Hand-over after the visit to the site-equipment hire firm

They want a portable weatherproof power supply: a box carried by a handle, with a mains plug on one cord and 12 V DC on another. Their fitters run pumps, lamps and radios from it on wet sites. The outlet is always under cover and close to the box. The load can be 2.5 m from the box. Expect 3,000 units a year.

What they need:
- 5 A continuously, with at least 11 V at the load, from 120 V mains that can sag to 110 V.
- Full load all day at 40 °C in the shade.
- Rain and hosing: IP65 for the box with its cords fitted. The plug stays dry.
- It rides in a van locker of 320 x 140 x 130 mm, handle included, whose open ends let the cords out.
- No more than 2.5 kg with cords.
- People snatch it up, so allow 100 N on the handle, with 35 mm of finger room for gloves.
- It gets dropped from a tailgate, 1 m high, and tugged by its cords. A tug must not reach the connections.
- Their service people open it without tools and with nothing loose to lose. Any fastening should take 10 to 40 N of finger force. They fit a 1 mm wire seal to show whether it has been opened.

Interfaces: a grounded NEMA 5-15 outlet; at the load, screw terminals that take bare wire. Cords enter through standard 1/2 inch trade-size holes.

Cost: 95 dollars ex works at this volume, with tooling spread over five years.

Our shop assembles, wires and tests. Our usual suppliers cover die casting, turning and milling, board assembly, plastics moulding, sheet metal, extrusion, foam and film cutting, plating and painting, cable and catalogue hardware.

## Design

**What the site asks of a 60 W box**

5 A at 12 V is 60 W. At about 86% efficiency the unit draws 70 W, so 10 W of heat must leave a closed box, because IP65 rules out open vents. The lifting case is 100 N on the handle, four times the permitted weight.

The outlet is close and the load is far, so the length goes into the low-voltage cord: 3.2 m of output cord and about 1 m of mains cord. This keeps the mains cord short on a wet site. With 16 AWG cores at about 13 mΩ/m, the drop is 2 x 3.2 x 0.0132 x 5 = 0.42 V.

**Switching converter or iron transformer**

A mains-frequency transformer for this load weighs about 1.5 kg. With box and cords that passes 2.5 kg, and its output sags with the mains. I choose a 65 kHz flyback converter on one board, set to 12.05 V. Mains and output copper are to lie 8 mm apart.

**Everything in one line**

The converter module is 150 mm long and 68 mm wide over its screw ports. Its wiring needs a bay of nearly 50 mm. Beside the module, that bay would bring the box to about 160 mm over latches and hinges, against 140 allowed. I put a bay at each end instead, one for mains and one for output, each with its own cord entry. The body becomes 256 x 88 x 70 mm.

The handle goes on the lid. On the front of the base it would stand 48 mm out from a 44 mm half-width, with 64 mm of hinge side behind: 156 mm in all. The price is that latches and hinge pins carry the box. The handle's screws are 196 mm apart, so their nuts hang beyond the module's ends and the lid can stay shallow.

**Plastic shell, metal heart**

A die-cast aluminium box would spread heat better. It would also need machining, paint and an earth for the lid, which the 95 dollar aim does not favour. Base and lid are moulded in flame-retardant PC-ABS with 3 mm walls and 1 degree of draft. Hinge lugs, latch cheeks, screw bosses and seal eyes are moulded in, so they cost no further pieces.

Inside, an extruded aluminium channel holds the board. Transistor and rectifier are screwed to its wall, and silicone potting leads the other parts' heat to the metal and holds the board against shocks. Filling the whole base would take about four times the 260 g of potting and bring the unit past 2.5 kg, so only the module is filled.

The module stands on a 224 x 76 x 2 mm aluminium plate. Case and plate are anodised black to radiate. I estimate 0.41 W/K from module to box and 0.76 W/K from box to air: 10/0.41 + 10/0.76 = 38 K. The board's parts run some 9 K hotter, about 87 °C at 40 °C outside.

**Keeping the potting in**

The module is closed before it is filled through its cover. Each end cap is bent from 1.5 mm sheet, with a 3 mm outside radius at its foot. The channel's floor is 3.5 mm thick, so it meets the cap's flat face above the bend and leaves no slit. A grommet closes round the two leads in each cap.

**Closing against a hose**

Screws would need a tool, so the lid is hinged and has two latches. A 4 mm soft EPDM sponge loop lies in the lid's groove, and a 1.3 mm tongue on the base presses into it. The flanges meet at 1.3/4 = 33% squeeze, which protects the sponge. Play leaves about 25% when latched. The loop is die-cut in one piece, so it has no joint and needs no mould.

Each latch is a lever whose hook slides under the base's flange until a 1.1 mm bead snaps up behind the flange's skirt. An O-ring squeezed onto its pin keeps the latch swung out while the lid moves. The lid opens to 130 degrees and rests on a stop.

The bead's opening side slopes at 52 degrees. To leave the skirt it must bend the hook 0.53 mm, which takes about 35 N. By then the hook's bend has eased the slope to 48 degrees, and the friction of a dry, rough latch, 0.45, adds 24. A finger 35 mm below the pin needs 35 x (14.4 x tan 72° - 8.1)/35 = 36 N. With a 56 degree slope that latch would need 54 N, against 40 allowed.

**The lift, from hand to floor**

The handle is 25 x 3 mm aluminium 5052-H32. Taking its top as a bar freely supported between the legs, 100 x 163/4 = 4,075 N mm over 37.5 mm³ gives 109 MPa, against a yield of about 190. A 2 mm bar gives 245 MPa on the same sum.

Each latch takes about 26 N of the lift and up to 19 N from the sponge, 45 N in all. With that load 10 mm from its root, the hook, thinned a little by its draft, sees 450 N mm/16.4 mm³ = 27 MPa.

The handle's screws enter the room that holds the mains. Earthing the handle would need a lead that flexes at the hinge. I insulate the screws inside with screw-on nylon caps, whose skirts stand in wells under the lid. Bonded washers seal the holes.

**How the pieces are made at 3,000 a year**

- Base and lid part at their flanges. The hinge and latch pin holes are cored by slides, since a 2.95 mm drill would have to reach some 60 mm along the flange. Cord and handle holes are drilled in jigs.
- The latch is moulded along its pin, so hook and bead are not undercuts. One slide forms its slot.
- The channel is one extrusion with slots for board and cover, and open screw ports.
- Plate, end caps and handle are cut from sheet. Caps and handle are then bent.
- Cover and liner are cut on steel-rule dies.

**Bought parts**

Metal cord grips with a 1/2-14 NPT thread clamp the 9.5 mm cords and pass a tug to the wall. Each grip is bonded to an earth stud on the plate, and the mains earth has a stud of its own. Plug, cords, splices, stainless pins, O-rings, screws and potting are also bought.

**Order of assembly**

1. Stick the liner in the case, slide in the soldered board, tighten the heat screws, add cover and end caps, test and pot.
2. Fit the grips to the base, then the plate with its studs, then the module.
3. Feed in the cords, crimp the splices, bolt down the earths and tighten the grips. The earth core has the most slack, so it parts last.
4. Fit gasket and handle to the lid, press in the hinge pins, then pin the latches while they are swung out.
5. Wire the plug, then test earth, insulation and output.

**Check against the brief**

- Locker: met. 288 mm over the grips, 126 mm over latches and hinge tails, 118 mm over the handle.
- Mass: about 2 kg estimated; to be weighed.
- 5 A with 11 V at the load, down to 110 V mains: the sum gives 11.6 V; to be tested.
- 40 °C at full load: to be tested. In hot sun it will run hotter still.
- IP65: to be tested. Carrying lowers the squeeze to about 21% at the box's ends. Sponge sheet 0.4 mm thin would then leave about 12%, so incoming thickness must be checked.
- 100 N lift: the handle holds by its sum. The hook isn't shown to hold: its 27 MPa is for a lift at the handle's middle, without the notch at its 0.8 mm root radius. Both a lift near one end and the notch have to be worked out against the plastic's strength; the whole path, with lid and hinge lugs, is to be tested.
- Finger room: met, 42 mm at its lowest, beside the corner bends.
- 1 m drop: to be tested. The 2 mm plate is the doubtful piece: its bending under the module's shock must be worked out before release, and the plate thickened or propped if it yields.
- Cord tug: the grips take it; to be tested.
- Opening without tools or loose parts: met. Safety once it is open: missed. The lid also opens with the plug in, onto mains cores and splices with a single layer of insulation. An insulating guard, held by captive screws that need a tool, must cover the mains bay before release. The handle's nut cap reaches down as low as the cores' highest loops, so the guard's shape round it, the run of the cores and a place for the screws have to be worked out. The model doesn't have the guard.
- Finger force: estimated at 13 N to shut and about 22 N to open, or 36 N for a dry, rough latch; to be tested. The price of the bead's gentle slope is that it holds less firmly in a drop; what shock springs it open is still to be worked out.
- Wire seal: met, with 2 mm eyes.
- Reach and interfaces: met, with 3.2 m of cord for 2.5 m, a NEMA 5-15P plug, bare wire ends at the load and 22.2 mm holes for 1/2 inch trade size.
- Cost: not costed; parts, labour and tooling must be priced against the 95 dollars before release. The moulded-in features, the die-cut gasket, and one latch and one end cap each used twice serve it.

Two more trade-offs remain. The hook has no lead-in, so a latch pushed in while the lid is open must be swung out again before closing. Conducted noise is unproved and needs a scan on a first sample.

design.py (build123d, millimetres) builds the pieces and their assembly, and ends with product, the parts list, where each made piece names the folder of its shop programs. Its other words: bodies: what moves as one, the first standing still; joins: how the copies of a body hold; joints: a tree, each at 0 in the pose drawn; after: joints that move first; holds_by: the pair that keeps a setting, or hand, or load; flexible: thin and springy; stops: copies that meet at the end of a range; followers: pushed along until they touch; cables: drawn only; order: each copy with the way it comes from, and how far; show: about six seconds of the product at work; in_place: wound, tied or threaded where it sits; limbs: a latch, tab or flap that bends as part of its piece; yearly: how many are made in a year; spec: the ratings, loads, sizes and flows of such a product; turn: leaves its place by turning. Part 1 of 2:

FILE: design.py
"""Portable weatherproof power supply: 100-130 V AC in, 12 V 5 A out, in a latched box."""
from math import asin, atan2, cos, degrees, hypot, radians, sin, tan

from build123d import *


# Box. Base and lid are drawn with their seam, which is the moulds' parting, at z = 0
BODY_L, BODY_W, CORNER, EDGE_R, ROOT_R = 256, 88, 3, 1.8, 1
BASE_H, LID_H = 50, 20
WALL, DRAFT, RIB_DRAFT = 3, 1, 0.6
FLANGE, FLANGE_H = 6, 6
RIM_Y = BODY_W / 2 + FLANGE
SKIRT = 2.5  # the base's flange is cored from below
LIP_L, LIP_GAP = 84, 0.4
SEAL_AT, GROOVE_W, GROOVE_H, TONGUE_W, TONGUE_H = 1.5, 4.4, 4, 3.2, 1.3
GASKET_W, GASKET_T = 4, 4  # squeezed by about a quarter when latched; the flanges meet as its stop
EYE_X, EYE_W, EYE_T, EYE_HOLE = -65, 7, 3, 2
BOSS_X, BOSS_Y, BOSS_D, BOSS_H, BOSS_HOLE = 104, 31, 7, 12, 2.8

# Latches and hinges
LATCH_X, LATCH_W, LATCH_END, LATCH_TOP, LATCH_TAIL = 85, 20.4, 2.5, 5, 37
LATCH_T = 4  # between the cheeks, where a finger's 50 N against the stop bends it most
PIVOT_Y, PIVOT_Z, LATCH_FACE = -54.5, 9, -61.5
CHEEK_T, CHEEK_GAP, CHEEK_DROP, CHEEK_R = 3, 21, 12, 4
CHEEK_X = (CHEEK_GAP + CHEEK_T) / 2
SLOT_W = 2.6
RIB_T, KNUCKLE, HEEL_Y, HEEL_Z = 2, 3.6, 7, 4  # the heel stops the open latch on the lid's flange
HOOK_T, HOOK_END, HOOK_TIP = 2.3, 1.4, 9.5
BEAD_Y, BEAD_H, BEAD_SLOPE, BEAD_TOP = 7.1, 1.1, 52, 0.5  # about 13 N at the tail shut a latch, and 22 N open it, or 36 N if dry and rough
HOOK_Z, LATCH_BACK = -PIVOT_Z - FLANGE_H, LATCH_FACE + LATCH_T - PIVOT_Y
HINGE_Y, HINGE_R, HINGE_TAIL, HINGE_PLAY = 55, 4.5, 9, 0.3
PIN_D, PIN_L, PIN_FIT, PIN_RUN, LATCH_BORE = 3, 26, 2.95, 3.3, 3.2
RING_BORE, RING_CORD, RING_SEAT, RING_DEPTH = 2.8, 1, 4.6, 1.5  # an O-ring, squeezed 20 % onto its pin, keeps a latch where it is put
LATCH_OPEN = degrees(atan2(HEEL_Z, HEEL_Y) + asin((PIVOT_Z - FLANGE_H) / hypot(HEEL_Y, HEEL_Z)))
LID_OPEN = 180 - degrees(atan2(FLANGE_H, HINGE_Y - RIM_Y + FLANGE_H * tan(radians(DRAFT))))

# Handle
HANDLE_L, HANDLE_SPAN, HANDLE_W, HANDLE_T = 216, 166, 25, 3
HANDLE_R = 4  # a tighter bend can crack the strain-hardened sheet
HANDLE_LEG, CROWN, CROWN_FLAT = 31.5, 3.5, 4
HANDLE_FOOT = (HANDLE_L - HANDLE_SPAN) / 2 - HANDLE_R
CROWN_R = (HANDLE_SPAN / 2 - HANDLE_T - HANDLE_R - CROWN_FLAT * cos(radians(CROWN))) / sin(radians(CROWN)) + HANDLE_R
HANDLE_SCREW_X, HANDLE_SCREW_L, M6_CLEAR, M6_WASHER_T = 98, 25, 6.6, 1.6  # tightened to 2 N m, which puts 14 MPa on the lid
BACKING_D, NUT_CAP_D, WELL_T, WELL_H = 18, 22, 1.8, 4  # each nut cap's skirt stands in a well under the lid
NUT_CAP_THREAD = 7.5, 16.5  # from and to, measured from the nut's seat
SEAL_T, SEAL_SET, SEAL_D = 1.5, 1.2, 10  # rubber washers, free and squeezed; the handle's lie in steel rings

# Cord grips: 1/2-14 NPT in a plain hole of trade size 1/2
GRIP_Z, GRIP_AF, GRIP_COLLAR, GRIP_MOUTH, GRIP_OUT = 25, 26, 27, 17, 16
GRIP_THREAD, GRIP_PITCH, GRIP_HOLE, GRIP_REACH = 21.3, 1.814, 22.2, 12
GRIP_X = BODY_L / 2 - (BASE_H - GRIP_Z) * tan(radians(DRAFT))
LOCKNUT_T, TAG_T, TAG_TAIL = 3.2, 0.8, 21  # each earth tag is jammed between two locknuts, metal on metal
CORD_D, CORE_D, COPPER_D = 9.5, 2.6, 1.5

# Mounting plate and converter module
PLATE_L, PLATE_W, PLATE_T, PLATE_Z = 224, 76, 2, WALL + BOSS_H
CLINCH_HOLE, STUD_D, LOCK_T, LUG_T, BOND_X, BOND_Y = 5.4, 4, 0.8, 0.8, 100, -21
STUD_SPOTS = [*[(s * BOND_X, s * BOND_Y, -90 * s) for s in (-1, 1)], (104.5, -10, 90)]  # x, y, lug's turn: each grip's bond, then the mains earth
CASE_L, CASE_W, CASE_H, CASE_T = 150, 60, 42, 2
CASE_FLOOR = 3.5  # it reaches above the end caps' bends, so that their flat faces shut the potting in
LEDGE_W, LEDGE_T, SLOT_PLAY = 1.8, 1.5, 0.4
PORT_Y, PORT_ZS, PORT_D, PORT_HOLE = 31.5, (10, 36), 6, 2.3
CAP_W, CAP_T, CAP_R, CAP_CORNER, CAP_TAB, CAP_SCREW = 72, 1.5, 1.5, 2, 17, 10
GROMMET_Z, GROMMET_HOLE, GROMMET_PITCH = 24, 9.5, 4
POT_Z, FILL_X, FILL_D = 32, 60, 8  # the potting's level, below the bulk capacitor's vent; fill and air holes in the cover
FLOW_X, FLOW_Y, FLOW_D = 66, 20.5, 5  # holes that let the potting under the board
COVER_T, BOARD_T, LINER_T, LINER_W = 1.5, 1.6, 0.5, 50
COVER_Z = CASE_H - LEDGE_T - SLOT_PLAY - COVER_T
BOARD_L, BOARD_W, BOARD_Z = CASE_L - 0.6, CASE_W - 2 * CASE_T - 0.6, 7
M3_CLEAR, M4_CLEAR, TAB_HOLE = 3.4, 4.5, 5.3
# TO-220F packages stand against the rear wall on leads cranked inward; wire pads and splices
TRANSISTOR_X, RECTIFIER_X, POWER_HOLE_Z = 10, -42, 26
INNER_WALL = CASE_W / 2 - CASE_T
TAB_T, LEAD_PITCH, LEAD_D, LEAD_HOLE, LEAD_CRANK, LEAD_STAGGER = 2.6, 2.54, 0.9, 1.2, 6.5, 4
LEADS = [(-LEAD_PITCH, -LEAD_CRANK), (0, -LEAD_CRANK - LEAD_STAGGER), (LEAD_PITCH, -LEAD_CRANK)]
WIRE_X, WIRE_Y, WIRE_HOLE = 70, 3.9, 2.15
CLIP_X, CLIP_Y, SPLICE_PITCH, SPLICE_Z, SPLICE_L, SPLICE_WAIST = 27, 19, 9, 10, 25, 4.4

# Plug: NEMA 5-15P
PLUG_D, PLUG_FACE, PLUG_L, PLUG_CLAMP, PLUG_TAIL = 38, 5, 45, 10, 3
BLADE_W, BLADE_T, BLADE_L, BLADE_PITCH, BLADE_Y = 6.35, 1.5, 16.5, 12.7, 2
EARTH_PIN_D, EARTH_PIN_L, EARTH_PIN_Y = 4.75, 21, BLADE_Y - 11.9
PLUG_INSERT, PLUG_SCREW_R, PLUG_SCREW_ANGLE, EAR_X, EAR_Y, EAR_SINK = 22, 14.5, 52, 14, 12, 4

LOW = (Align.CENTER, Align.CENTER, Align.MIN)
HIGH = (Align.CENTER, Align.CENTER, Align.MAX)
SIDES = (-1, 1)
UNDER = Plane((0, 0, 0), x_dir=(1, 0, 0), z_dir=(0, 0, -1))


def lean(height, draft=DRAFT):
    """How far a drafted wall leans in over a height."""
    return height * tan(radians(draft))


def level(edges, z):
    return edges.filter_by_position(Axis.Z, z - 0.01, z + 0.01)


def outline(grow, mode=Mode.ADD):
    """The box's plan at the seam, grown on all sides."""
    RectangleRounded(BODY_L + 2 * grow, BODY_W + 2 * grow, max(CORNER + grow, 2), mode=mode)


def fin(corners, thickness=CHEEK_T, rounded=None, eye=None):
    """A plate across x, drafted both ways from the seam; rounded: (corner, radius); eye: y of a round knuckle."""
    with BuildPart() as part:
        with BuildSketch(Plane.YZ) as side:
            Polygon(*corners, align=None)
            if rounded:
                fillet(side.vertices().sort_by_distance(rounded[0])[0], rounded[1])
            if eye:
                with Locations((eye, 0)):
                    Circle(HINGE_R)
        extrude(amount=thickness, both=True)
        with BuildSketch(Plane.XZ):
            half, tip = thickness / 2, thickness / 2 - lean(LID_H, RIB_DRAFT)
            Polygon((half, 0), (tip, LID_H), (-tip, LID_H), (-half, 0), (-tip, -LID_H), (tip, -LID_H), align=None)
        extrude(amount=BODY_W, both=True, mode=Mode.INTERSECT)
    return part.part


def seal_eye():
    """One of the two eyes that take a wire seal, above the seam."""
    with BuildPart() as part:
        with BuildSketch(), Locations((EYE_X, -RIM_Y - 2)):
            RectangleRounded(EYE_W, 10, 2)
        extrude(amount=EYE_T, taper=DRAFT)
        with Locations((EYE_X, -RIM_Y - EYE_W / 2)):
            Hole(EYE_HOLE / 2, EYE_T)
    return part.part


def stations(*offsets):
    """Places beside both latches or hinges."""
    return Locations(*[(s * LATCH_X + dx, 0, 0) for s in SIDES for dx in offsets])


def end(side):
    """Turns what is drawn for the right end to either end."""
    return Rot(0, 0, 90 - 90 * side)


def pin_place(side, y, z):
    """The middle of a latch's or hinge's pin, with z toward the box's end."""
    return Pos(side * LATCH_X, y, z) * Rot(0, 90 * side, 0)


def grip_place(side):
    """On an end wall, square to it, with z pointing out."""
    return end(side) * Pos(GRIP_X, 0, GRIP_Z) * Rot(0, 90 + DRAFT, 0)


def make_base(drilled=True):
    root = BODY_W / 2 - WALL / 2
    lip_x = BODY_L / 2 + FLANGE + LIP_GAP
    with BuildPart() as part:
        # flange, with a raised lip on each end, cored from below
        with BuildSketch(UNDER):
            outline(FLANGE)
        extrude(amount=FLANGE_H, taper=DRAFT)
        with BuildSketch(UNDER):
            Rectangle(2 * (lip_x + SKIRT), LIP_L)
        extrude(amount=FLANGE_H, taper=DRAFT)
        with BuildSketch(), GridLocations(2 * lip_x + SKIRT, 0, 2, 1):
            Rectangle(SKIRT, LIP_L)
        extrude(amount=FLANGE_H, taper=DRAFT)
        with BuildSketch(Plane.XY.offset(-FLANGE_H)):
            outline(FLANGE - SKIRT)
        extrude(amount=FLANGE_H - WALL, taper=DRAFT, mode=Mode.SUBTRACT)
        with BuildSketch(Plane.XY.offset(-FLANGE_H)):
            Rectangle(2 * lip_x, LIP_L - 2 * SKIRT)
        extrude(amount=FLANGE_H - WALL, taper=DRAFT, mode=Mode.SUBTRACT)
        # tub
        with BuildSketch(UNDER):
            outline(0)
        extrude(amount=BASE_H, taper=DRAFT)
        fillet(level(part.edges(Select.NEW), -WALL), ROOT_R)
        fillet(level(part.edges(), -BASE_H), EDGE_R)
        # latch cheeks, and between them the catch that the hook bears on
        toe = (LATCH_FACE + lean(CHEEK_DROP), -CHEEK_DROP)
        with stations(-CHEEK_X, CHEEK_X):
            add(fin([(LATCH_FACE, 0), toe, (-root, -CHEEK_DROP), (-root, 0)], rounded=(toe, CHEEK_R)))
            add(fin([(root, 0), (root, -CHEEK_DROP), (HINGE_Y, -HINGE_R + 0.5), (HINGE_Y, 0)], eye=HINGE_Y))
        front = PIVOT_Y + LATCH_BACK
        with BuildSketch(*[Plane.YZ.offset(s * LATCH_X) for s in SIDES]):
            Polygon((front, 0), (front + 0.1, 2 - FLANGE_H), (PIVOT_Y - 0.5, -FLANGE_H), (PIVOT_Y + 1, -FLANGE_H),
                    (PIVOT_Y + 1.1, -WALL), (1 - RIM_Y, -WALL), (1 - RIM_Y, 0), align=None)
        extrude(amount=CHEEK_X, both=True)
        add(seal_eye().mirror(Plane.XY))
        # sealing tongue
        with BuildSketch():
            outline(SEAL_AT + TONGUE_W / 2)
            outline(SEAL_AT - TONGUE_W / 2, Mode.SUBTRACT)
        extrude(amount=TONGUE_H)
        # room and floor bosses
        with BuildSketch(UNDER):
            outline(-WALL)
        extrude(amount=BASE_H - WALL, taper=DRAFT, mode=Mode.SUBTRACT)
        with GridLocations(2 * BOSS_X, 2 * BOSS_Y, 2, 2), Locations((0, 0, PLATE_Z - BASE_H)):
            Cone(BOSS_D / 2 + lean(BOSS_H), BOSS_D / 2, BOSS_H, align=HIGH)
        fillet(level(part.edges(), WALL - BASE_H), ROOT_R)
        with GridLocations(2 * BOSS_X, 2 * BOSS_Y, 2, 2), Locations((0, 0, PLATE_Z - BASE_H)):
            Cone(BOSS_HOLE / 2 - lean(BOSS_H, RIB_DRAFT), BOSS_HOLE / 2, BOSS_H + 0.5, align=HIGH, mode=Mode.SUBTRACT)
        # the hinge pins' holes are cored
        with stations(0), Locations((0, HINGE_Y, 0)):
            Cylinder(PIN_FIT / 2, 3 * CHEEK_X, rotation=(0, 90, 0), mode=Mode.SUBTRACT)
        if drilled:
            with Locations(*[Pos(0, 0, -BASE_H) * grip_place(s) for s in SIDES]):
                Cylinder(GRIP_HOLE / 2, 3 * WALL, mode=Mode.SUBTRACT)
    return part.part


def make_lid(drilled=True):
    root = BODY_W / 2 - WALL / 2
    with BuildPart() as part:
        with BuildSketch():
            outline(FLANGE)
        extrude(amount=FLANGE_H, taper=DRAFT)
        fillet(level(part.edges(), FLANGE_H), ROOT_R)
        with BuildSketch():
            outline(0)
        extrude(amount=LID_H, taper=DRAFT)
        fillet(level(part.edges(Select.NEW), FLANGE_H), ROOT_R)
        fillet(level(part.edges(), LID_H), EDGE_R)
        # latch cheeks and the rib that stands in each latch's slot
        top = PIVOT_Z + LATCH_TOP
        nose = (LATCH_FACE + lean(top), top)
        with stations(-CHEEK_X, CHEEK_X):
            add(fin([(LATCH_FACE, 0), (-root, 0), (-root, top), nose], rounded=(nose, CHEEK_R)))
        front, top = PIVOT_Y + LATCH_BACK, PIVOT_Z - LATCH_BACK
        nose = (front + lean(top), top)
        with stations(0):
            add(fin([(front, 0), (-root, 0), (-root, top), nose], RIB_T, rounded=(nose, 2)))
        # hinge knuckles, whose tails meet the base's flange when the lid is open
        tail, inner = HINGE_Y + HINGE_TAIL, CHEEK_X - CHEEK_T - HINGE_PLAY
        with stations(-inner, inner):
            add(fin([(root, 0), (tail, 0), (tail - 0.5, HINGE_R), (root, CHEEK_DROP)], eye=HINGE_Y))
        add(seal_eye())
        # room and gasket groove
        with BuildSketch():
            outline(-WALL)
        extrude(amount=LID_H - WALL, taper=DRAFT, mode=Mode.SUBTRACT)
        fillet(level(part.edges(), LID_H - WALL), ROOT_R)
        with BuildSketch():
            outline(SEAL_AT + GROOVE_W / 2)
            outline(SEAL_AT - GROOVE_W / 2, Mode.SUBTRACT)
        extrude(amount=GROOVE_H, taper=DRAFT, mode=Mode.SUBTRACT)
        # wells round the nut caps
        with BuildSketch(UNDER.offset(WALL - LID_H)), GridLocations(2 * HANDLE_SCREW_X, 0, 2, 1):
            Circle(NUT_CAP_D / 2 + 0.2 + WELL_T)
            Circle(NUT_CAP_D / 2 + 0.2, mode=Mode.SUBTRACT)
        extrude(amount=WELL_H, taper=DRAFT)
        # the hinge pins' holes are cored
        with stations(0), Locations((0, HINGE_Y, 0)):
            Cylinder(PIN_RUN / 2, 2 * CHEEK_X, rotation=(0, 90, 0), mode=Mode.SUBTRACT)
        # a core pin is held at both ends, so the latch pins' holes pass through the cheeks, and a pin can be driven out
        with stations(0), Locations((0, PIVOT_Y, PIVOT_Z)):
            Cylinder(PIN_FIT / 2, 3 * CHEEK_X, rotation=(0, 90, 0), mode=Mode.SUBTRACT)
        if drilled:
            with GridLocations(2 * HANDLE_SCREW_X, 0, 2, 1):
                Hole(M6_CLEAR / 2, LID_H)
    return part.part


def latch_slot(height):
    """The slot between a latch's two knuckles, from its floor upward."""
    with BuildPart() as part:
        with BuildSketch(Plane.XZ), Locations((0, -KNUCKLE - 0.6)):
            top = SLOT_W / 2 + lean(height, RIB_DRAFT)
            Polygon((-SLOT_W / 2, 0), (SLOT_W / 2, 0), (top, height), (-top, height), align=None)
        extrude(amount=HEEL_Y + 2, both=True)
    return part.part


def make_latch():
    """About its pin. The hook bends as its bead snaps behind the skirt of the base's flange."""
    face, under, bead = LATCH_FACE - PIVOT_Y, HOOK_Z - HOOK_T, HOOK_Z + BEAD_H
    crest = BEAD_Y + BEAD_H / tan(radians(BEAD_SLOPE))
    with BuildPart() as part:
        with BuildSketch(Plane.YZ) as side:
            Polygon((face, LATCH_TOP), (face, -LATCH_TAIL), (face + LATCH_END, -LATCH_TAIL), (LATCH_BACK, under),
                    (HOOK_TIP, HOOK_Z - HOOK_END), (HOOK_TIP, HOOK_Z), (crest + BEAD_TOP, bead), (crest, bead), (BEAD_Y, HOOK_Z),
                    (LATCH_BACK, HOOK_Z), (LATCH_BACK, -KNUCKLE), (KNUCKLE, -KNUCKLE), (KNUCKLE, 1),
                    (HEEL_Y, HEEL_Z), (HEEL_Y, LATCH_TOP), align=None)
            for corner, radius in (((face, LATCH_TOP), CHEEK_R), ((KNUCKLE, -KNUCKLE), 3), ((LATCH_BACK, under), 1),
                                   ((LATCH_BACK, HOOK_Z), 0.8), ((LATCH_BACK, -KNUCKLE), 0.5),
                                   ((face, -LATCH_TAIL), 0.6), ((face + LATCH_END, -LATCH_TAIL), 0.6)):
                fillet(side.vertices().sort_by_distance(corner)[0], radius)
        extrude(amount=LATCH_W / 2, taper=RIB_DRAFT)
        with Locations(Plane.YZ):
            Cone(LATCH_BORE / 2, LATCH_BORE / 2 + lean(LATCH_W / 2, RIB_DRAFT), LATCH_W / 2, align=LOW, mode=Mode.SUBTRACT)
        mirror(about=Plane.YZ)
        with Locations(Plane.YZ.offset(-LATCH_W / 2)):
            Hole(RING_SEAT / 2, RING_DEPTH)
        add(latch_slot(2 * LATCH_TOP), mode=Mode.SUBTRACT)
    return part.part


def make_gasket():
    """Soft closed-cell EPDM sponge (ASTM D1056 2A1), self-adhesive, at its free thickness"""
    with BuildPart() as part:
        with BuildSketch():
            outline(SEAL_AT + GASKET_W / 2)
            outline(SEAL_AT - GASKET_W / 2, Mode.SUBTRACT)
        extrude(amount=GASKET_T)
    return part.part


def make_handle():
    with BuildPart() as part:
        with BuildSketch(Plane.XZ):
            with BuildLine():
                run = Line((-HANDLE_L / 2, HANDLE_T / 2), (HANDLE_FOOT - HANDLE_L / 2, HANDLE_T / 2))
                for radius, angle, straight in handle_bends():
                    bend = JernArc(run @ 1, run % 1, radius + HANDLE_T / 2, angle)
                    run = Line(bend @ 1, bend @ 1 + (bend % 1) * straight)
                offset(amount=HANDLE_T / 2)
            make_face()
        extrude(amount=HANDLE_W, both=True)
        with BuildSketch():
            SlotOverall(HANDLE_L, HANDLE_W)
            with GridLocations(2 * HANDLE_SCREW_X, 0, 2, 1):
                Circle(M6_CLEAR / 2, mode=Mode.SUBTRACT)
        extrude(amount=2 * HANDLE_LEG, mode=Mode.INTERSECT)
    return part.part


def handle_bends():
    """From the left foot: inside radius, angle, and the straight that follows."""
    return [(HANDLE_R, 90, HANDLE_LEG), (HANDLE_R, CROWN - 90, CROWN_FLAT), (CROWN_R, -2 * CROWN, CROWN_FLAT),
            (HANDLE_R, CROWN - 90, HANDLE_LEG), (HANDLE_R, 90, HANDLE_FOOT)]


def plate_holes():
    """x, y and diameter: for the floor screws."""
    return [(a * BOSS_X, b * BOSS_Y, M4_CLEAR) for a in SIDES for b in SIDES]


def clinch_holes():
    """x, y and diameter: for the clinch nuts and the earth studs."""
    return [*[(s * (CASE_L / 2 + CAP_SCREW), 0, CLINCH_HOLE) for s in SIDES], *[(x, y, STUD_D) for x, y, _ in STUD_SPOTS]]


def make_mounting_plate():
    with BuildPart() as part:
        with BuildSketch():
            RectangleRounded(PLATE_L, PLATE_W, 5)
            for x, y, d in plate_holes() + clinch_holes():
                with Locations((x, y)):
                    Circle(d / 2, mode=Mode.SUBTRACT)
        extrude(amount=PLATE_T)
    return part.part


def case_section():
    """A channel with slots for board and cover, and four open screw ports."""
    ledges = (BOARD_Z - LEDGE_T, BOARD_Z + BOARD_T + SLOT_PLAY, COVER_Z - LEDGE_T, CASE_H - LEDGE_T)
    with BuildSketch() as section:
        Rectangle(CASE_W / 2, CASE_H, align=Align.MIN)
        with Locations((0, CASE_FLOOR)):
            Rectangle(INNER_WALL, CASE_H, align=Align.MIN, mode=Mode.SUBTRACT)
        with Locations(*[(INNER_WALL - LEDGE_W, z) for z in ledges]):
            Rectangle(LEDGE_W, LEDGE_T, align=Align.MIN)
        with Locations(*[(PORT_Y, z) for z in PORT_ZS]):
            Circle(PORT_D / 2)
            Circle(PORT_HOLE / 2, mode=Mode.SUBTRACT)
            Polygon((0, 0), (PORT_D, -PORT_D * tan(radians(30))), (PORT_D, PORT_D * tan(radians(30))), align=None, mode=Mode.SUBTRACT)
        mirror(about=Plane.YZ)
    return section.sketch


def make_module_case():
    with BuildPart() as part:
        with BuildSketch(Plane.YZ):
            add(case_section())
        extrude(amount=CASE_L / 2, both=True)
        with Locations(*[(x, CASE_W / 2, POWER_HOLE_Z) for x in (TRANSISTOR_X, RECTIFIER_X)]):
            Cylinder(M3_CLEAR / 2, 3 * CASE_T, rotation=(90, 0, 0), mode=Mode.SUBTRACT)
    return part.part


def make_module_cover():
    """Insulating, since it lies loose in its slots and could not be earthed."""
    with BuildPart() as part:
        with BuildSketch():
            RectangleRounded(BOARD_L, BOARD_W, 1)
            with GridLocations(2 * FILL_X, 0, 2, 1):
                Circle(FILL_D / 2, mode=Mode.SUBTRACT)
        extrude(amount=COVER_T)
    return part.part


def cap_holes():
    """y, z and diameter: for the case screws and the grommet."""
    return [*[(s * PORT_Y, z, M3_CLEAR) for s in SIDES for z in PORT_ZS], (0, GROMMET_Z, GROMMET_HOLE)]

def make_end_cap():
    """Its inner face lies at x = 0; the mounting tab points to +x."""
    with BuildPart() as part:
        with BuildSketch(Plane.XZ) as side:
            Polygon((0, 0), (CAP_TAB, 0), (CAP_TAB, CAP_T), (CAP_T, CAP_T), (CAP_T, CASE_H), (0, CASE_H), align=None)
            fillet(side.vertices().sort_by_distance((0, 0))[0], CAP_R + CAP_T)
            fillet(side.vertices().sort_by_distance((CAP_T, CAP_T))[0], CAP_R)
        extrude(amount=CAP_W / 2, both=True)
        fillet(part.edges().filter_by(Axis.X).group_by(Axis.Z)[-1] + part.edges().filter_by(Axis.Z).group_by(Axis.X)[-1], CAP_CORNER)
        with BuildSketch(Plane.YZ):
            for y, z, d in cap_holes():
                with Locations((y, z)):
                    Circle(d / 2)
        extrude(amount=CAP_T, mode=Mode.SUBTRACT)
        with Locations((CAP_SCREW, 0)):
            Hole(TAB_HOLE / 2, CAP_T)
    return part.part

def make_liner():
    with BuildPart() as part:
        with BuildSketch():
            RectangleRounded(BOARD_L, LINER_W, 2)
        extrude(amount=LINER_T)
    return part.part


def make_circuit_board():
    with BuildPart() as part:
        with BuildSketch():
            Rectangle(BOARD_L, BOARD_W)
            with Locations((TRANSISTOR_X, INNER_WALL), (RECTIFIER_X, INNER_WALL)), Locations(*LEADS):
                Circle(LEAD_HOLE / 2, mode=Mode.SUBTRACT)
            with GridLocations(2 * WIRE_X, 2 * WIRE_Y, 2, 2):
                Circle(WIRE_HOLE / 2, mode=Mode.SUBTRACT)
            with GridLocations(2 * FLOW_X, 2 * FLOW_Y, 2, 2):
                Circle(FLOW_D / 2, mode=Mode.SUBTRACT)
        extrude(amount=BOARD_T)
    return part.part


# Bought parts
def make_potting():
    """Poured into the closed module: it holds the board and its parts, keeps them dry and leads their heat to the case.
    It flows round the parts, whose room is not cut out of it"""
    with BuildPart() as part:
        with BuildSketch(Plane.YZ):
            with Locations((0, CASE_FLOOR)):
                Rectangle(2 * INNER_WALL, POT_Z - CASE_FLOOR, align=(Align.CENTER, Align.MIN))
            add(case_section(), mode=Mode.SUBTRACT)
        extrude(amount=CASE_L / 2, both=True)
        add([Pos(0, 0, CASE_FLOOR) * make_liner(), Pos(0, 0, BOARD_Z) * make_circuit_board()], mode=Mode.SUBTRACT)
    return part.part


def turned(*profile):
    """A solid of revolution about z, from its (radius, z) corners."""
    with BuildPart() as part:
        with BuildSketch(Plane.XZ):
            Polygon(*profile, align=None)
        revolve(axis=Axis.Z)
    return part.part


def make_washer(bore, outside, thickness):
    return turned((bore / 2, 0), (outside / 2, 0), (outside / 2, thickness), (bore / 2, thickness))


def make_nut(thread, flats, height, collar=0):
    with BuildPart() as part:
        with BuildSketch():
            RegularPolygon(flats / 2, 6, major_radius=False)
        extrude(amount=height)
        if collar:
            Cylinder(0.47 * flats, height + collar, align=LOW)
        Hole(thread / 2, height + collar)
    return part.part


def make_pan_screw(thread, length, head, height):
    with BuildPart() as part:
        Cylinder(head / 2, height, align=LOW)
        fillet(part.edges().sort_by(Axis.Z)[-1], height / 2)
        Cylinder(thread / 2, length, align=HIGH)
        with Locations((0, 0, height)), PolarLocations(0, 2, angular_range=180):
            Box(head / 2, head / 8, height, mode=Mode.SUBTRACT)
    return part.part


def make_handle_screw():
    with BuildPart() as part:
        Cylinder(5, 6, align=LOW)
        chamfer(part.edges().sort_by(Axis.Z)[-1], 0.5)
        Cylinder(3, HANDLE_SCREW_L, align=HIGH)
        with BuildSketch(Plane.XY.offset(6)):
            RegularPolygon(2.5, 6, major_radius=False)
        extrude(amount=-3.3, mode=Mode.SUBTRACT)
    return part.part


def make_nut_cap():
    """Insulates a handle screw from the room that holds the mains: screwed onto its end, it covers nut and washers up to the lid."""
    skirt, room, lid = NUT_CAP_D / 2, BACKING_D / 2 + 0.3, -M6_WASHER_T - SEAL_SET
    start, floor = NUT_CAP_THREAD
    return turned((0, floor), (3, floor), (3, start), (6.2, start), (6.2, 0.5), (room, 0.5), (room, lid), (skirt, lid), (skirt, 2.5),
                  (8, 2.5), (8, start + 2), (5.5, start + 3), (5.5, floor + 2), (0, floor + 2))


def make_pin():
    """The knurl on its outer end, which bites 0.25 into the lug, is drawn plain"""
    half = PIN_L / 2
    return turned((0, -half), (PIN_D / 2 - 0.3, -half), (PIN_D / 2, 0.3 - half), (PIN_D / 2, half), (0, half))


def make_friction_ring():
    with BuildPart() as part:
        Torus((RING_BORE + RING_CORD) / 2, RING_CORD / 2)
    return part.part


def make_clinch_nut():
    return turned((2, -0.9), (CLINCH_HOLE / 2, -0.9), (CLINCH_HOLE / 2, 0), (3.95, 0), (3.95, 2), (2, 2))


def make_earth_stud():
    return turned((0, 0), (STUD_D / 2, 0), (STUD_D / 2, 10), (0, 10))


def make_earth_lug():
    with BuildPart() as part:
        with BuildSketch():
            Circle(4)
            Rectangle(4, 7, align=(Align.CENTER, Align.MIN))
            Circle(2.15, mode=Mode.SUBTRACT)
        extrude(amount=LUG_T)
        with BuildSketch(Plane.XZ.offset(-6)), Locations((0, 2)):
            Circle(2.2)
            Circle(CORE_D / 2, mode=Mode.SUBTRACT)
        extrude(amount=-6)
    return part.part


def make_earth_tag():
    with BuildPart() as part:
        with BuildSketch():
            Circle(GRIP_COLLAR / 2)
            SlotCenterPoint((TAG_TAIL / 2, 0), (TAG_TAIL, 0), 7)
            Circle(GRIP_HOLE / 2 - 0.3, mode=Mode.SUBTRACT)
            with Locations((TAG_TAIL, 0)):
                Circle(CORE_D / 2, mode=Mode.SUBTRACT)
        extrude(amount=TAG_T)
    return part.part


def make_grommet():
    """It closes round both leads, so that the potting stays in."""
    neck, rim = GROMMET_HOLE / 2, GROMMET_HOLE / 2 + 1.5
    with BuildPart() as part:
        add(turned((0, -1.5), (rim, -1.5), (rim, 0), (neck, 0), (neck, CAP_T), (rim, CAP_T), (rim, CAP_T + 1.5), (0, CAP_T + 1.5)))
        with GridLocations(0, GROMMET_PITCH, 1, 2):
            Hole(CORE_D / 2, 3 * CAP_T)
    return part.part


def make_splice():
    half, bore = SPLICE_L / 2, CORE_D / 2
    return turned((bore, -half), (2.7, -half), (2.7, -4), (SPLICE_WAIST / 2, -3), (SPLICE_WAIST / 2, 3), (2.7, 4), (2.7, half), (bore, half))


def make_wire_clip():
    """Keeps two splices apart, and clear of the plate and the handle's screw."""
    with BuildPart() as part:
        Box(12, 2 * SPLICE_PITCH, 1.5, align=LOW)
        with BuildSketch(Plane.YZ), GridLocations(SPLICE_PITCH, 0, 2, 1):
            Rectangle(2, SPLICE_Z, align=(Align.CENTER, Align.MIN))
            with Locations((0, SPLICE_Z)):
                Circle(SPLICE_WAIST / 2 + 1)
                Circle(SPLICE_WAIST / 2, mode=Mode.SUBTRACT)
                Rectangle(SPLICE_WAIST - 0.8, SPLICE_WAIST, align=(Align.CENTER, Align.MIN), mode=Mode.SUBTRACT)
        extrude(amount=2.5, both=True)
    return part.part


def make_power_package():
    """TO-220F, about the hole in its back; the body lies toward -y."""
    foot, knee = BOARD_Z - POWER_HOLE_Z - 1, BOARD_Z + BOARD_T - POWER_HOLE_Z + 0.5
    with BuildPart() as part:
        with BuildSketch(Plane.YZ):
            Polygon((0, 3.3), (-TAB_T, 3.3), (-TAB_T, -3.6), (-4.7, -3.6), (-4.7, -12.6), (0, -12.6), align=None)
        extrude(amount=5.1, both=True)
        Cylinder(1.6, 3 * TAB_T, rotation=(90, 0, 0), mode=Mode.SUBTRACT)
        for x, y in LEADS:
            with BuildSketch(Plane.YZ.offset(x)):
                Polygon((-TAB_T, -12), (-TAB_T, -13), (y + 0.6, knee), (y - 0.6, knee), (y - 0.6, knee + 0.6), align=None)
            extrude(amount=0.6, both=True)
            with Locations((x, y, foot)):
                Cylinder(LEAD_D / 2, knee - foot, align=LOW)
    return part.part


def make_grip_body():
    """Its collar has spanner flats."""
    thread, collar, bore = GRIP_THREAD / 2, GRIP_COLLAR / 2 + 1, 7
    with BuildPart() as part:
        add(turned((bore, -GRIP_REACH), (thread, -GRIP_REACH), (thread, SEAL_SET), (collar, SEAL_SET), (collar, 3.5),
                   (11, 3.5), (11, 12.5), (9.5, 12.5), (bore, 4)))
        with BuildSketch():
            RegularPolygon(GRIP_COLLAR / 2, 6, major_radius=False, rotation=15)
        extrude(amount=GRIP_OUT, both=True, mode=Mode.INTERSECT)
    return part.part


def make_grip_bushing():
    """Driven into the body's cone by the nut, it bites into the cord's jacket."""
    nose, bore = GRIP_MOUTH / 2 - 0.8, CORD_D / 2 - 0.3
    return turned((bore, 4), (7, 4), (9.5, 12.5), (9.5, 14), (nose, 14), (nose - 0.5, GRIP_OUT), (bore, GRIP_OUT))


def make_grip_nut():
    with BuildPart() as part:
        add(turned((11, 4), (13.5, 4), (14.3, 4.8), (14.3, GRIP_OUT - 1.5), (12.5, GRIP_OUT), (GRIP_MOUTH / 2, GRIP_OUT), (GRIP_MOUTH / 2, 14), (11, 14)))
        with BuildSketch():
            RegularPolygon(GRIP_AF / 2, 6, major_radius=False, rotation=15)
        extrude(amount=GRIP_OUT, mode=Mode.INTERSECT)
    return part.part


def clamp_screws():
    return [Pos(s * EAR_X, EAR_Y - EAR_SINK, -PLUG_L - 2) * Rot(-90, 0, 0) for s in SIDES]


def make_plug_shell():
    """The plug's face lies at z = 0, and its cord leaves toward -z."""
    with BuildPart() as part:
        with Locations((0, 0, -PLUG_FACE)):
            Cone(PLUG_D / 2 - 1, PLUG_D / 2, PLUG_L - PLUG_FACE, align=HIGH)
        fillet(part.edges().sort_by(Axis.Z)[0], 3)
        with BuildSketch(Plane.XY.offset(3 - PLUG_L)):
            Circle(PLUG_D / 2 - 4)
        extrude(amount=-PLUG_CLAMP)
        with Locations(*clamp_screws()), Locations((0, 0, EAR_SINK)):
            Cylinder(4.5, EAR_Y + 4, align=HIGH)
            Hole(2.5, EAR_SINK + 2)
        with Locations((0, 0, -PLUG_FACE)):
            Hole(PLUG_D / 2 - 3, PLUG_L - 2 * PLUG_FACE)
        Hole(CORD_D / 2, PLUG_L + PLUG_CLAMP)
    return part.part


def make_plug_blade():
    with BuildPart() as part:
        with BuildSketch(Plane.YZ) as side:
            with Locations((0, BLADE_L)):
                Rectangle(BLADE_W, BLADE_L + PLUG_INSERT + PLUG_TAIL, align=(Align.CENTER, Align.MAX))
            fillet(side.vertices().group_by(Axis.Y)[-1], 2)
            with Locations((0, 11.8)):
                Circle(1.6, mode=Mode.SUBTRACT)
        extrude(amount=BLADE_T / 2, both=True)
    return part.part


def make_plug_earth_pin():
    with BuildPart() as part:
        with Locations((0, 0, EARTH_PIN_L)):
            Cylinder(EARTH_PIN_D / 2, EARTH_PIN_L + PLUG_INSERT + PLUG_TAIL, align=HIGH)
        fillet(part.edges().sort_by(Axis.Z)[-1], 1)
        with Locations((0, 0, 1)):
            Box(2, EARTH_PIN_D, EARTH_PIN_L, align=(Align.CENTER, Align.MAX, Align.MIN), mode=Mode.SUBTRACT)
    return part.part


def make_plug_screw():
    """The head alone; its shank is inside the bought plug"""
    with BuildPart() as part:
        Cylinder(2.5, 2, align=HIGH)
        with PolarLocations(0, 2, angular_range=180):
            Box(3.5, 0.8, 2, mode=Mode.SUBTRACT)
    return part.part


def make_plug_insert():
    with BuildPart() as part:
        Cylinder(PLUG_D / 2 - 0.5, PLUG_FACE, align=HIGH)
        fillet(part.edges().sort_by(Axis.Z)[-1], 1.5)
        Cylinder(PLUG_D / 2 - 3, PLUG_INSERT, align=HIGH)
        with PolarLocations(PLUG_SCREW_R, 2, PLUG_SCREW_ANGLE):
            Hole(2.5, 2)
        with GridLocations(BLADE_PITCH, 0, 2, 1), Locations((0, BLADE_Y)):
            Box(BLADE_T, BLADE_W, PLUG_INSERT, align=HIGH, mode=Mode.SUBTRACT)
        with Locations((0, EARTH_PIN_Y)):
            Hole(EARTH_PIN_D / 2, PLUG_INSERT)
    return part.part


# Places of the sub-assemblies, and the run of the cords
SEAM = Pos(0, 0, BASE_H)
MODULE_Z = PLATE_Z + PLATE_T
MODULE = Pos(0, 0, MODULE_Z)
CAPS = [MODULE * end(s) * Pos(CASE_L / 2, 0, 0) for s in SIDES]
CLIPS = [p * Pos(CLIP_X, CLIP_Y, 0) * Rot(0, 0, 90) for p in CAPS]
POWER = [MODULE * Pos(x, INNER_WALL, POWER_HOLE_Z) for x in (TRANSISTOR_X, RECTIFIER_X)]
FEET = [Pos(s * HANDLE_SCREW_X, 0, BASE_H + LID_H) for s in SIDES]
HANDLE_NUTS = [p * Pos(0, 0, -WALL - SEAL_SET - M6_WASHER_T) * Rot(180, 0, 0) for p in FEET]
LATCHES = [SEAM * Pos(s * LATCH_X, PIVOT_Y, PIVOT_Z) for s in SIDES]
GRIPS = [grip_place(s) for s in SIDES]
TAGS = [p * Pos(0, 0, -WALL - LOCKNUT_T - TAG_T) * Rot(0, 0, 225) for p in GRIPS]
STUDS = [MODULE * Pos(x, y, 0) * Rot(0, 0, turn) for x, y, turn in STUD_SPOTS]
PLUG = Pos(286, -304, PLUG_D / 2) * Rot(0, 0, -20) * Rot(90, 0, 0) * Rot(0, 0, 23)
COIL = Pos(-286, -231, 0) * Rot(0, 0, -25)
FLIP, ALONG_X = Rot(180, 0, 0), Rot(0, 90, 0)


def at(place, x=0, y=0, z=0):
    return tuple((place * Pos(x, y, z)).position)


def cable(d, finish, *points):
    """A cable that runs smoothly through its points."""
    spots = [Vector(p) for p in points]
    ways = [(b - a).normalized() for a, b in zip(spots, spots[1:])]
    ways = [(a + b).normalized() for a, b in zip([ways[0], *ways], [*ways, ways[-1]])]
    return {"d": d, "finish": finish, "through": [["base", list(p), list(w)] for p, w in zip(spots, ways)]}


def coil():
    """Nearly four turns of the output cord, which wind round each other."""
    for angle in range(1575, 200, -30):
        a, twist = radians(angle), radians(90 + 1.25 * (angle - 225))
        yield at(COIL, (87 + 9 * cos(twist)) * cos(a), (102 + 9 * cos(twist)) * sin(a), 9 + CORD_D / 2 + 9 * sin(twist))


def wiring():
    """Both cords with their cores, the module's leads and the grips' bonds. Black is live and plus, white neutral and minus.
    The cores, which are twisted in their jacket, are drawn one above the other"""
    output = [(-111, -151, 5), (-103, -198, 5), (-108, -247, 5), (-138, -291, 5), (-177, -332, 5), (-219, -351, 5), (-258, -354, 5),
              (-313, -339, 5), (-352, -316, 5), (-380, -273, 5), (-384, -212, 7), *coil(), (-374, -212, 30), (-359, -160, 30),
              (-332, -110, 28), (-292, -65, 25), (-245, -33, 24), (-200, -12, 24)]
    mains = [*[at(PLUG, z=z - PLUG_L) for z in (6, -PLUG_CLAMP, -25)], (316, -182, 18), (309, -139, 15), (294, -93, 12), (267, -60, 9),
             (222, -52, 6), (184, -81, 5), (171, -135, 5), (177, -188, 5), (198, -222, 5), (229, -243, 5), (270, -251, 5), (306, -233, 5),
             (337, -197, 5), (356, -135, 5), (353, -84, 8), (329, -46, 13), (290, -27, 18), (246, -14, 22), (202, -4, 24)]
    tips = {-1: Vector(-118, -140, 3), 1: Vector(-106, -135, 7)}
    cables = []
    barrels = [[at(stud, 0, y, LOCK_T + 2) for y in (15, 12, 8)] for stud in STUDS]
    for side, route, grip, cap, tag, barrel in zip(SIDES, (output, mains), GRIPS, CAPS, TAGS, barrels):
        route += [at(grip, z=z) for z in (GRIP_OUT + 8, GRIP_OUT, -GRIP_REACH - 2)]
        bond = [*[at(tag, TAG_TAIL, 0, z) for z in (TAG_T / 2, -4)], at(cap, 42, -22, 18), at(cap, 44, -23, 8), *barrel]
        cables += [cable(CORD_D, "black rubber", *route), cable(CORE_D, "green rubber", *bond)]
        for hand, finish in ((-1, "black rubber"), (1, "white rubber")):
            start = tips[hand] if route is output else at(PLUG, hand * BLADE_PITCH / 2, BLADE_Y, -PLUG_INSERT - PLUG_TAIL)
            across = CLIP_X + hand * SPLICE_PITCH / 2
            splice = [at(cap, across, CLIP_Y + n * SPLICE_L / 2, SPLICE_Z) for n in (-1, -0.8, 0, 0.8, 1)]
            slack = [at(cap, across, 37, 15), at(cap, across - 2, 33, GROMMET_Z + 2 * hand), at(cap, 14, 9, GROMMET_Z + 3 * hand)]
            grommet = [at(cap, x, side * hand * GROMMET_PITCH / 2, GROMMET_Z) for x in (CAP_T + 4, -3)]
            pad = [(side * WIRE_X, hand * WIRE_Y, MODULE_Z + BOARD_Z + BOARD_T + z) for z in (7, 0)]
            cables += [cable(CORE_D, finish, start, *[Vector(p) + (0, 0, hand * CORE_D) for p in route],
                             at(cap, across + 1.5, 2, SPLICE_Z + hand), *splice[:3]),
                       cable(CORE_D, finish, *splice[2:], *slack, *grommet, *pad)]
    # the earth core has the most slack, so that it is the last to part
    loop = [(32, -3, 12), (28, -12, 22), (28, -27, 28), (20, -35, 26), (11, -33, 18), (7, -22, 9), (8.5, -12, 4)]
    earth = cable(CORE_D, "green rubber", at(PLUG, 0, EARTH_PIN_Y, -PLUG_INSERT - PLUG_TAIL), *mains, *[at(CAPS[1], *p) for p in loop], *barrels[2])
    return [*cables, earth, *[cable(COPPER_D, "copper", tip, tip + (tip - output[0]).normalized() * 6) for tip in tips.values()]]


if __name__ == "__main__":
    latch, cap, package = make_latch(), make_end_cap(), make_power_package()
    assembly = Compound(children=[
        SEAM * make_base(),  # Base-1
        SEAM * make_lid(),  # Lid-1
        SEAM * Pos(0, 0, GROOVE_H - GASKET_T) * make_gasket(),  # Gasket-1
        *[p * latch for p in LATCHES],  # Latch
        *[p * Pos(RING_DEPTH - (LATCH_W + RING_CORD) / 2, 0, 0) * ALONG_X * make_friction_ring() for p in LATCHES],  # Friction ring
        *[SEAM * pin_place(s, PIVOT_Y, PIVOT_Z) * make_pin() for s in SIDES],  # Latch pin
        *[SEAM * pin_place(s, HINGE_Y, 0) * make_pin() for s in SIDES],  # Hinge pin
        Pos(0, 0, BASE_H + LID_H) * make_handle(),  # Handle-1
        *[p * Pos(0, 0, HANDLE_T) * make_washer(6.4, 12, M6_WASHER_T) for p in FEET],  # Handle washer
        *[p * Pos(0, 0, HANDLE_T + M6_WASHER_T) * make_handle_screw() for p in FEET],  # Handle screw
        *[p * Pos(0, 0, -WALL - SEAL_SET) * make_washer(6, SEAL_D, SEAL_T) for p in FEET],  # Sealing washer
        *[p * Pos(0, 0, -WALL - SEAL_SET) * make_washer(SEAL_D, 16, SEAL_SET) for p in FEET],  # Seal ring
        *[p * Pos(0, 0, -WALL - SEAL_SET) * FLIP * make_washer(6.4, BACKING_D, M6_WASHER_T) for p in FEET],  # Backing washer
        *[p * make_nut(6, 10, 5.2, 1.8) for p in HANDLE_NUTS],  # Handle nut
        *[p * make_nut_cap() for p in HANDLE_NUTS],  # Nut cap
        *[p * make_grip_body() for p in GRIPS],  # Grip body
        *[p * make_grip_bushing() for p in GRIPS],  # Grip bushing
        *[p * make_grip_nut() for p in GRIPS],  # Grip nut
        *[p * Pos(0, 0, SEAL_SET - SEAL_T) * make_washer(GRIP_THREAD, GRIP_COLLAR, SEAL_T) for p in GRIPS],  # Grip seal
        *[p * make_earth_tag() for p in TAGS],  # Earth tag
        *[p * Pos(0, 0, -WALL - z) * FLIP * make_nut(GRIP_THREAD, GRIP_AF, LOCKNUT_T) for z in (0, LOCKNUT_T + TAG_T) for p in GRIPS],  # Grip locknut
        Pos(0, 0, PLATE_Z) * make_mounting_plate(),  # Mounting plate-1
        *[MODULE * p * make_pan_screw(3.5, 13, 6.6, 2.9) for p in GridLocations(2 * BOSS_X, 2 * BOSS_Y, 2, 2)],  # Plate screw
        *[p * Pos(CAP_SCREW, 0, -PLATE_T) * FLIP * make_clinch_nut() for p in CAPS],  # Clinch nut
        *[p * Pos(0, 0, -PLATE_T) * make_earth_stud() for p in STUDS],  # Earth stud
        *[p * make_washer(4.3, 8, LOCK_T) for p in (*STUDS, *[c * Pos(CAP_SCREW, 0, CAP_T) for c in CAPS])],  # Toothed washer
        *[p * Pos(0, 0, LOCK_T) * make_earth_lug() for p in STUDS],  # Earth lug
        *[p * Pos(0, 0, LOCK_T + LUG_T) * make_nut(4, 7, 3.2, 1.8) for p in STUDS],  # Earth nut
        MODULE * make_module_case(),  # Module case-1
        MODULE * Pos(0, 0, COVER_Z) * make_module_cover(),  # Module cover-1
        MODULE * Pos(0, 0, CASE_FLOOR) * make_liner(),  # Liner-1
        MODULE * Pos(0, 0, BOARD_Z) * make_circuit_board(),  # Circuit board-1
        MODULE * make_potting(),  # Potting-1
        POWER[0] * package,  # Transistor-1
        POWER[1] * package,  # Rectifier-1
        *[p * Pos(0, CASE_T, 0) * Rot(-90, 0, 0) * make_pan_screw(3, 10, 5.6, 2.4) for p in POWER],  # Heat screw
        *[p * Pos(0, -TAB_T, 0) * Rot(90, 0, 0) * make_nut(3, 5.5, 2.4, 1.6) for p in POWER],  # Heat nut
        *[p * cap for p in CAPS],  # End cap
        *[p * Pos(0, 0, GROMMET_Z) * ALONG_X * make_grommet() for p in CAPS],  # Grommet
        *[p * Pos(CAP_T, s * PORT_Y, z) * ALONG_X * make_pan_screw(2.9, 9.5, 5.5, 2.4) for p in CAPS for s in SIDES for z in PORT_ZS],  # Cap screw
        *[p * Pos(CAP_SCREW, 0, CAP_T + LOCK_T) * make_pan_screw(4, 8, 8, 3.1) for p in CAPS],  # Module screw
        *[p * Pos(0, s * SPLICE_PITCH / 2, SPLICE_Z) * ALONG_X * make_splice() for p in CLIPS for s in SIDES],  # Splice

        *[p * make_wire_clip() for p in CLIPS],  # Wire clip
        PLUG * make_plug_shell(),  # Plug shell-1
        PLUG * make_plug_insert(),  # Plug insert-1
        *[PLUG * Pos(s * BLADE_PITCH / 2, BLADE_Y, 0) * make_plug_blade() for s in SIDES],  # Plug blade
        PLUG * Pos(0, EARTH_PIN_Y, 0) * make_plug_earth_pin(),  # Plug earth pin-1
        *[PLUG * p * make_plug_screw() for p in (*PolarLocations(PLUG_SCREW_R, 2, PLUG_SCREW_ANGLE), *clamp_screws())],  # Plug screw
    ])


def copies(piece, count=2):
    return [f"{piece}-{n + 1}" for n in range(count)]


def made(folder, material, finish):
    return {"folder": folder, "material": material, "finish": finish}


def put(names, way, travel):
    return {"put": names, "from": way, "travel": travel}

def grip_steps(n, side):
    out = [side * cos(radians(DRAFT)), 0, -sin(radians(DRAFT))]
    return [put([f"Grip seal-{n}"], out, 20), put([f"Grip body-{n}", f"Grip bushing-{n}", f"Grip nut-{n}"], out, 30),
            *[{"put": [copy], "path": [[-GRIP_REACH * v for v in out], [0, 0, 50]]}
              for copy in (f"Grip locknut-{n}", f"Earth tag-{n}", f"Grip locknut-{n + 2}")]]


GREY, BOX_PLASTIC, COVER_PLASTIC = "#d8d9d2 plastic", "PC-ABS V0", "PC V0"
SHEET, CASE_ALLOY = "aluminium 5052-H32", "aluminium 6063-T6"
GRIP_UNIT, PLUG_UNIT = "metal cord grip 1/2-14 NPT for cord 8 to 11", "rewirable plug NEMA 5-15P 125 V 15 A with cord clamp"
HANDLE_SEAL, PIN = "bonded thread-sealing washer M6, 16 across", "pin 3 x 26, one end knurled to 3.2"
UP, DOWN, RIGHT, LEFT, REAR, FRONT = [0, 0, 1], [0, 0, -1], [1, 0, 0], [-1, 0, 0], [0, 1, 0], [0, -1, 0]
PAIR = list(zip((1, 2), SIDES))

product = {
    "name": "Portable weatherproof power supply, 12 V 5 A",
    "yearly": 3000,
    "pieces": {
        "Base": made("base", BOX_PLASTIC, GREY),
        "Lid": made("lid", BOX_PLASTIC, GREY),
        "Latch": made("latch", BOX_PLASTIC, GREY),
        "Gasket": made("gasket", "foam", "black foam"),  # closed-cell EPDM sponge
        "Handle": made("handle", SHEET, "black paint"),
        "Mounting plate": made("mounting_plate", SHEET, "black anodised aluminium"),
        "Module case": made("module_case", CASE_ALLOY, "black anodised aluminium"),
        "Module cover": made("module_cover", COVER_PLASTIC, "black plastic"),
        "End cap": made("end_cap", SHEET, "aluminium"),
        "Liner": made("liner", "PET", "white plastic"),
        "Circuit board": made("circuit_board", "FR4", "green plastic"),
        # the watts are what each loses at full load
        "Transistor": {"bought": "MOSFET 650 V 10 A, TO-220F, 1.5 W", "finish": "black plastic", "grams": 2},
        "Rectifier": {"bought": "Schottky rectifier 100 V 20 A, TO-220F, 3 W", "finish": "black plastic", "grams": 2},
        "Potting": {"bought": "two-part self-bonding silicone potting compound, 0.8 W/mK, UL 94 V-0", "material": "silicone",
                    "finish": "grey rubber", "grams": 260},
        "Friction ring": {"bought": "ORING 2.8x1", "material": "rubber EPDM"},
        "Latch pin": {"bought": PIN, "material": "stainless steel 304", "finish": "stainless steel"},
        "Hinge pin": {"bought": PIN, "material": "stainless steel 304", "finish": "stainless steel"},
        "Handle screw": {"bought": "ISO4762 M6x25", "material": "stainless steel 304", "finish": "stainless steel"},
        "Handle washer": {"bought": "ISO7089 M6", "material": "stainless steel 304", "finish": "stainless steel"},
        "Sealing washer": {"bought": HANDLE_SEAL, "material": "rubber EPDM", "finish": "black rubber"},
        "Seal ring": {"bought": HANDLE_SEAL, "material": "stainless steel 304", "finish": "stainless steel"},
        "Backing washer": {"bought": "large washer 6.4 x 18 x 1.6", "material": "stainless steel 304", "finish": "stainless steel"},
        "Handle nut": {"bought": "ISO7040 M6", "material": "stainless steel 304", "finish": "stainless steel"},
        "Nut cap": {"bought": "screw-on insulating cover M6, skirted for an 18 washer", "material": "PA6", "finish": "white plastic",
                    "threads": [{"male": False, "d": 6, "pitch": 1, "from": [0, 0, NUT_CAP_THREAD[0]], "to": [0, 0, NUT_CAP_THREAD[1]]}]},
        "Grip body": {"bought": GRIP_UNIT, "material": "zinc", "finish": "zinc steel",
                      "threads": [{"male": True, "d": GRIP_THREAD, "pitch": GRIP_PITCH, "from": [0, 0, 0], "to": [0, 0, -GRIP_REACH]}]},
        "Grip bushing": {"bought": GRIP_UNIT, "material": "rubber CR", "finish": "#8a4a32 rubber"},
        "Grip nut": {"bought": GRIP_UNIT, "material": "zinc", "finish": "zinc steel"},
        "Grip seal": {"bought": "EPDM sealing washer 21.3 x 27 x 1.5", "material": "rubber EPDM", "finish": "grey rubber"},
        "Earth tag": {"bought": "earth tag for 1/2 NPT, with a soldered lead", "material": "brass C260", "finish": "tin"},
        "Grip locknut": {"bought": "serrated locknut 1/2-14 NPT", "material": "zinc", "finish": "zinc steel",
                         "threads": [{"male": False, "d": GRIP_THREAD, "pitch": GRIP_PITCH, "from": [0, 0, 0], "to": [0, 0, LOCKNUT_T]}]},
        "Plate screw": {"bought": "TAPPING 3.5x13"},
        "Clinch nut": {"bought": "CLINCH M4"},
        "Earth stud": {"bought": "STUD M4x10"},
        "Toothed washer": {"bought": "toothed lock washer 4.3 x 8", "material": "spring steel", "finish": "zinc steel"},  # drawn flat
        "Earth lug": {"bought": "crimp ring terminal M4, 16 AWG", "material": "copper", "finish": "tin"},
        "Earth nut": {"bought": "ISO10511 M4"},
        "Heat screw": {"bought": "ISO7045 M3x10"},
        "Heat nut": {"bought": "ISO10511 M3"},
        "Grommet": {"bought": "two-hole grommet 2 x 2.6, for a 9.5 hole in 1.5 sheet", "material": "rubber EPDM", "finish": "black rubber"},
        "Cap screw": {"bought": "TAPPING 2.9x9.5"},
        "Module screw": {"bought": "ISO7045 M4x8"},
        # a copper barrel in a nylon sleeve, drawn as one
        "Splice": {"bought": "insulated butt crimp connector, 16 AWG, 300 V", "material": "copper", "finish": "blue plastic", "grams": 1},
        "Wire clip": {"bought": "self-adhesive twin wire clip for 4.5 mm", "material": "PA6", "finish": "white plastic", "flexible": True},
        "Plug shell": {"bought": PLUG_UNIT, "material": "PA6", "finish": "black plastic"},
        "Plug insert": {"bought": PLUG_UNIT, "material": "PA6", "finish": "#ecebd8 plastic"},
        "Plug blade": {"bought": PLUG_UNIT, "material": "brass C260", "finish": "brass"},
        "Plug earth pin": {"bought": PLUG_UNIT, "material": "brass C260", "finish": "brass"},
        "Plug screw": {"bought": PLUG_UNIT, "material": "mild steel S235", "finish": "zinc steel"},
    },
    "bodies": {
        "base": ["Base-1"],
        "lid": ["Lid-1", "Gasket-1", "Handle-1", *[c for piece in ("Latch pin", "Handle screw", "Handle washer", "Sealing washer", "Seal ring",
                                                                  "Backing washer", "Handle nut", "Nut cap") for c in copies(piece)]],
        "latch 1": ["Latch-1", "Friction ring-1"],
        "latch 2": ["Latch-2", "Friction ring-2"],
    },
    "joins": [
        ["Gasket-1", "Lid-1", "glue"], ["Liner-1", "Module case-1", "glue"],
        ["Potting-1", "Module case-1", "glue"], ["Potting-1", "Circuit board-1", "glue"],
        *[[f"Friction ring-{n}", f"Latch-{n}", "press"] for n, s in PAIR],
        *[[f"Grommet-{n}", f"End cap-{n}", "press"] for n, s in PAIR],
        *[[c, "Lid-1", "press"] for c in copies("Latch pin")],
        *[[c, "Base-1", "press"] for c in copies("Hinge pin")],
        *[[c, "Mounting plate-1", "press"] for c in (*copies("Clinch nut"), *copies("Earth stud", 3))],
        *[[c, "Mounting plate-1", "glue"] for c in copies("Wire clip")],
        *[[c, f"Wire clip-{n // 2 + 1}", "clamp"] for n, c in enumerate(copies("Splice", 4))],
        ["Transistor-1", "Circuit board-1", "solder"], ["Rectifier-1", "Circuit board-1", "solder"],
    ],
    "joints": [
        {"name": "lid", "type": "hinge", "on": "base", "moves": "lid", "at": [0, HINGE_Y, BASE_H], "axis": LEFT, "range": [0, LID_OPEN],
         "after": {"latch 1": LATCH_OPEN, "latch 2": LATCH_OPEN}, "holds_by": "hand"},
        # the bead snaps a latch shut; swung out, it stays by the ring's friction, clear of the catch while the lid opens and closes
        *[{"name": f"latch {n}", "type": "hinge", "on": "lid", "moves": f"latch {n}", "at": [s * LATCH_X, PIVOT_Y, BASE_H + PIVOT_Z],
           "axis": LEFT, "range": [0, LATCH_OPEN], "holds_by": [f"Friction ring-{n}", f"Latch pin-{n}"]} for n, s in PAIR],
    ],
    "limbs": [{"name": f"hook {n}", "of": f"Latch-{n}", "axis": LEFT, "range": [0, 4],
               "at": [s * LATCH_X, PIVOT_Y + LATCH_BACK, BASE_H + PIVOT_Z + HOOK_Z - HOOK_T / 2],
               "box": [[-LATCH_W, LATCH_BACK + 0.2, HOOK_Z - HOOK_T - 1], [LATCH_W, HOOK_TIP + 1, HOOK_Z + BEAD_H + 1]]} for n, s in PAIR],
    "followers": [{"joint": f"hook {n}", "between": [f"hook {n}", "Base-1"], "toward": -1} for n, s in PAIR],
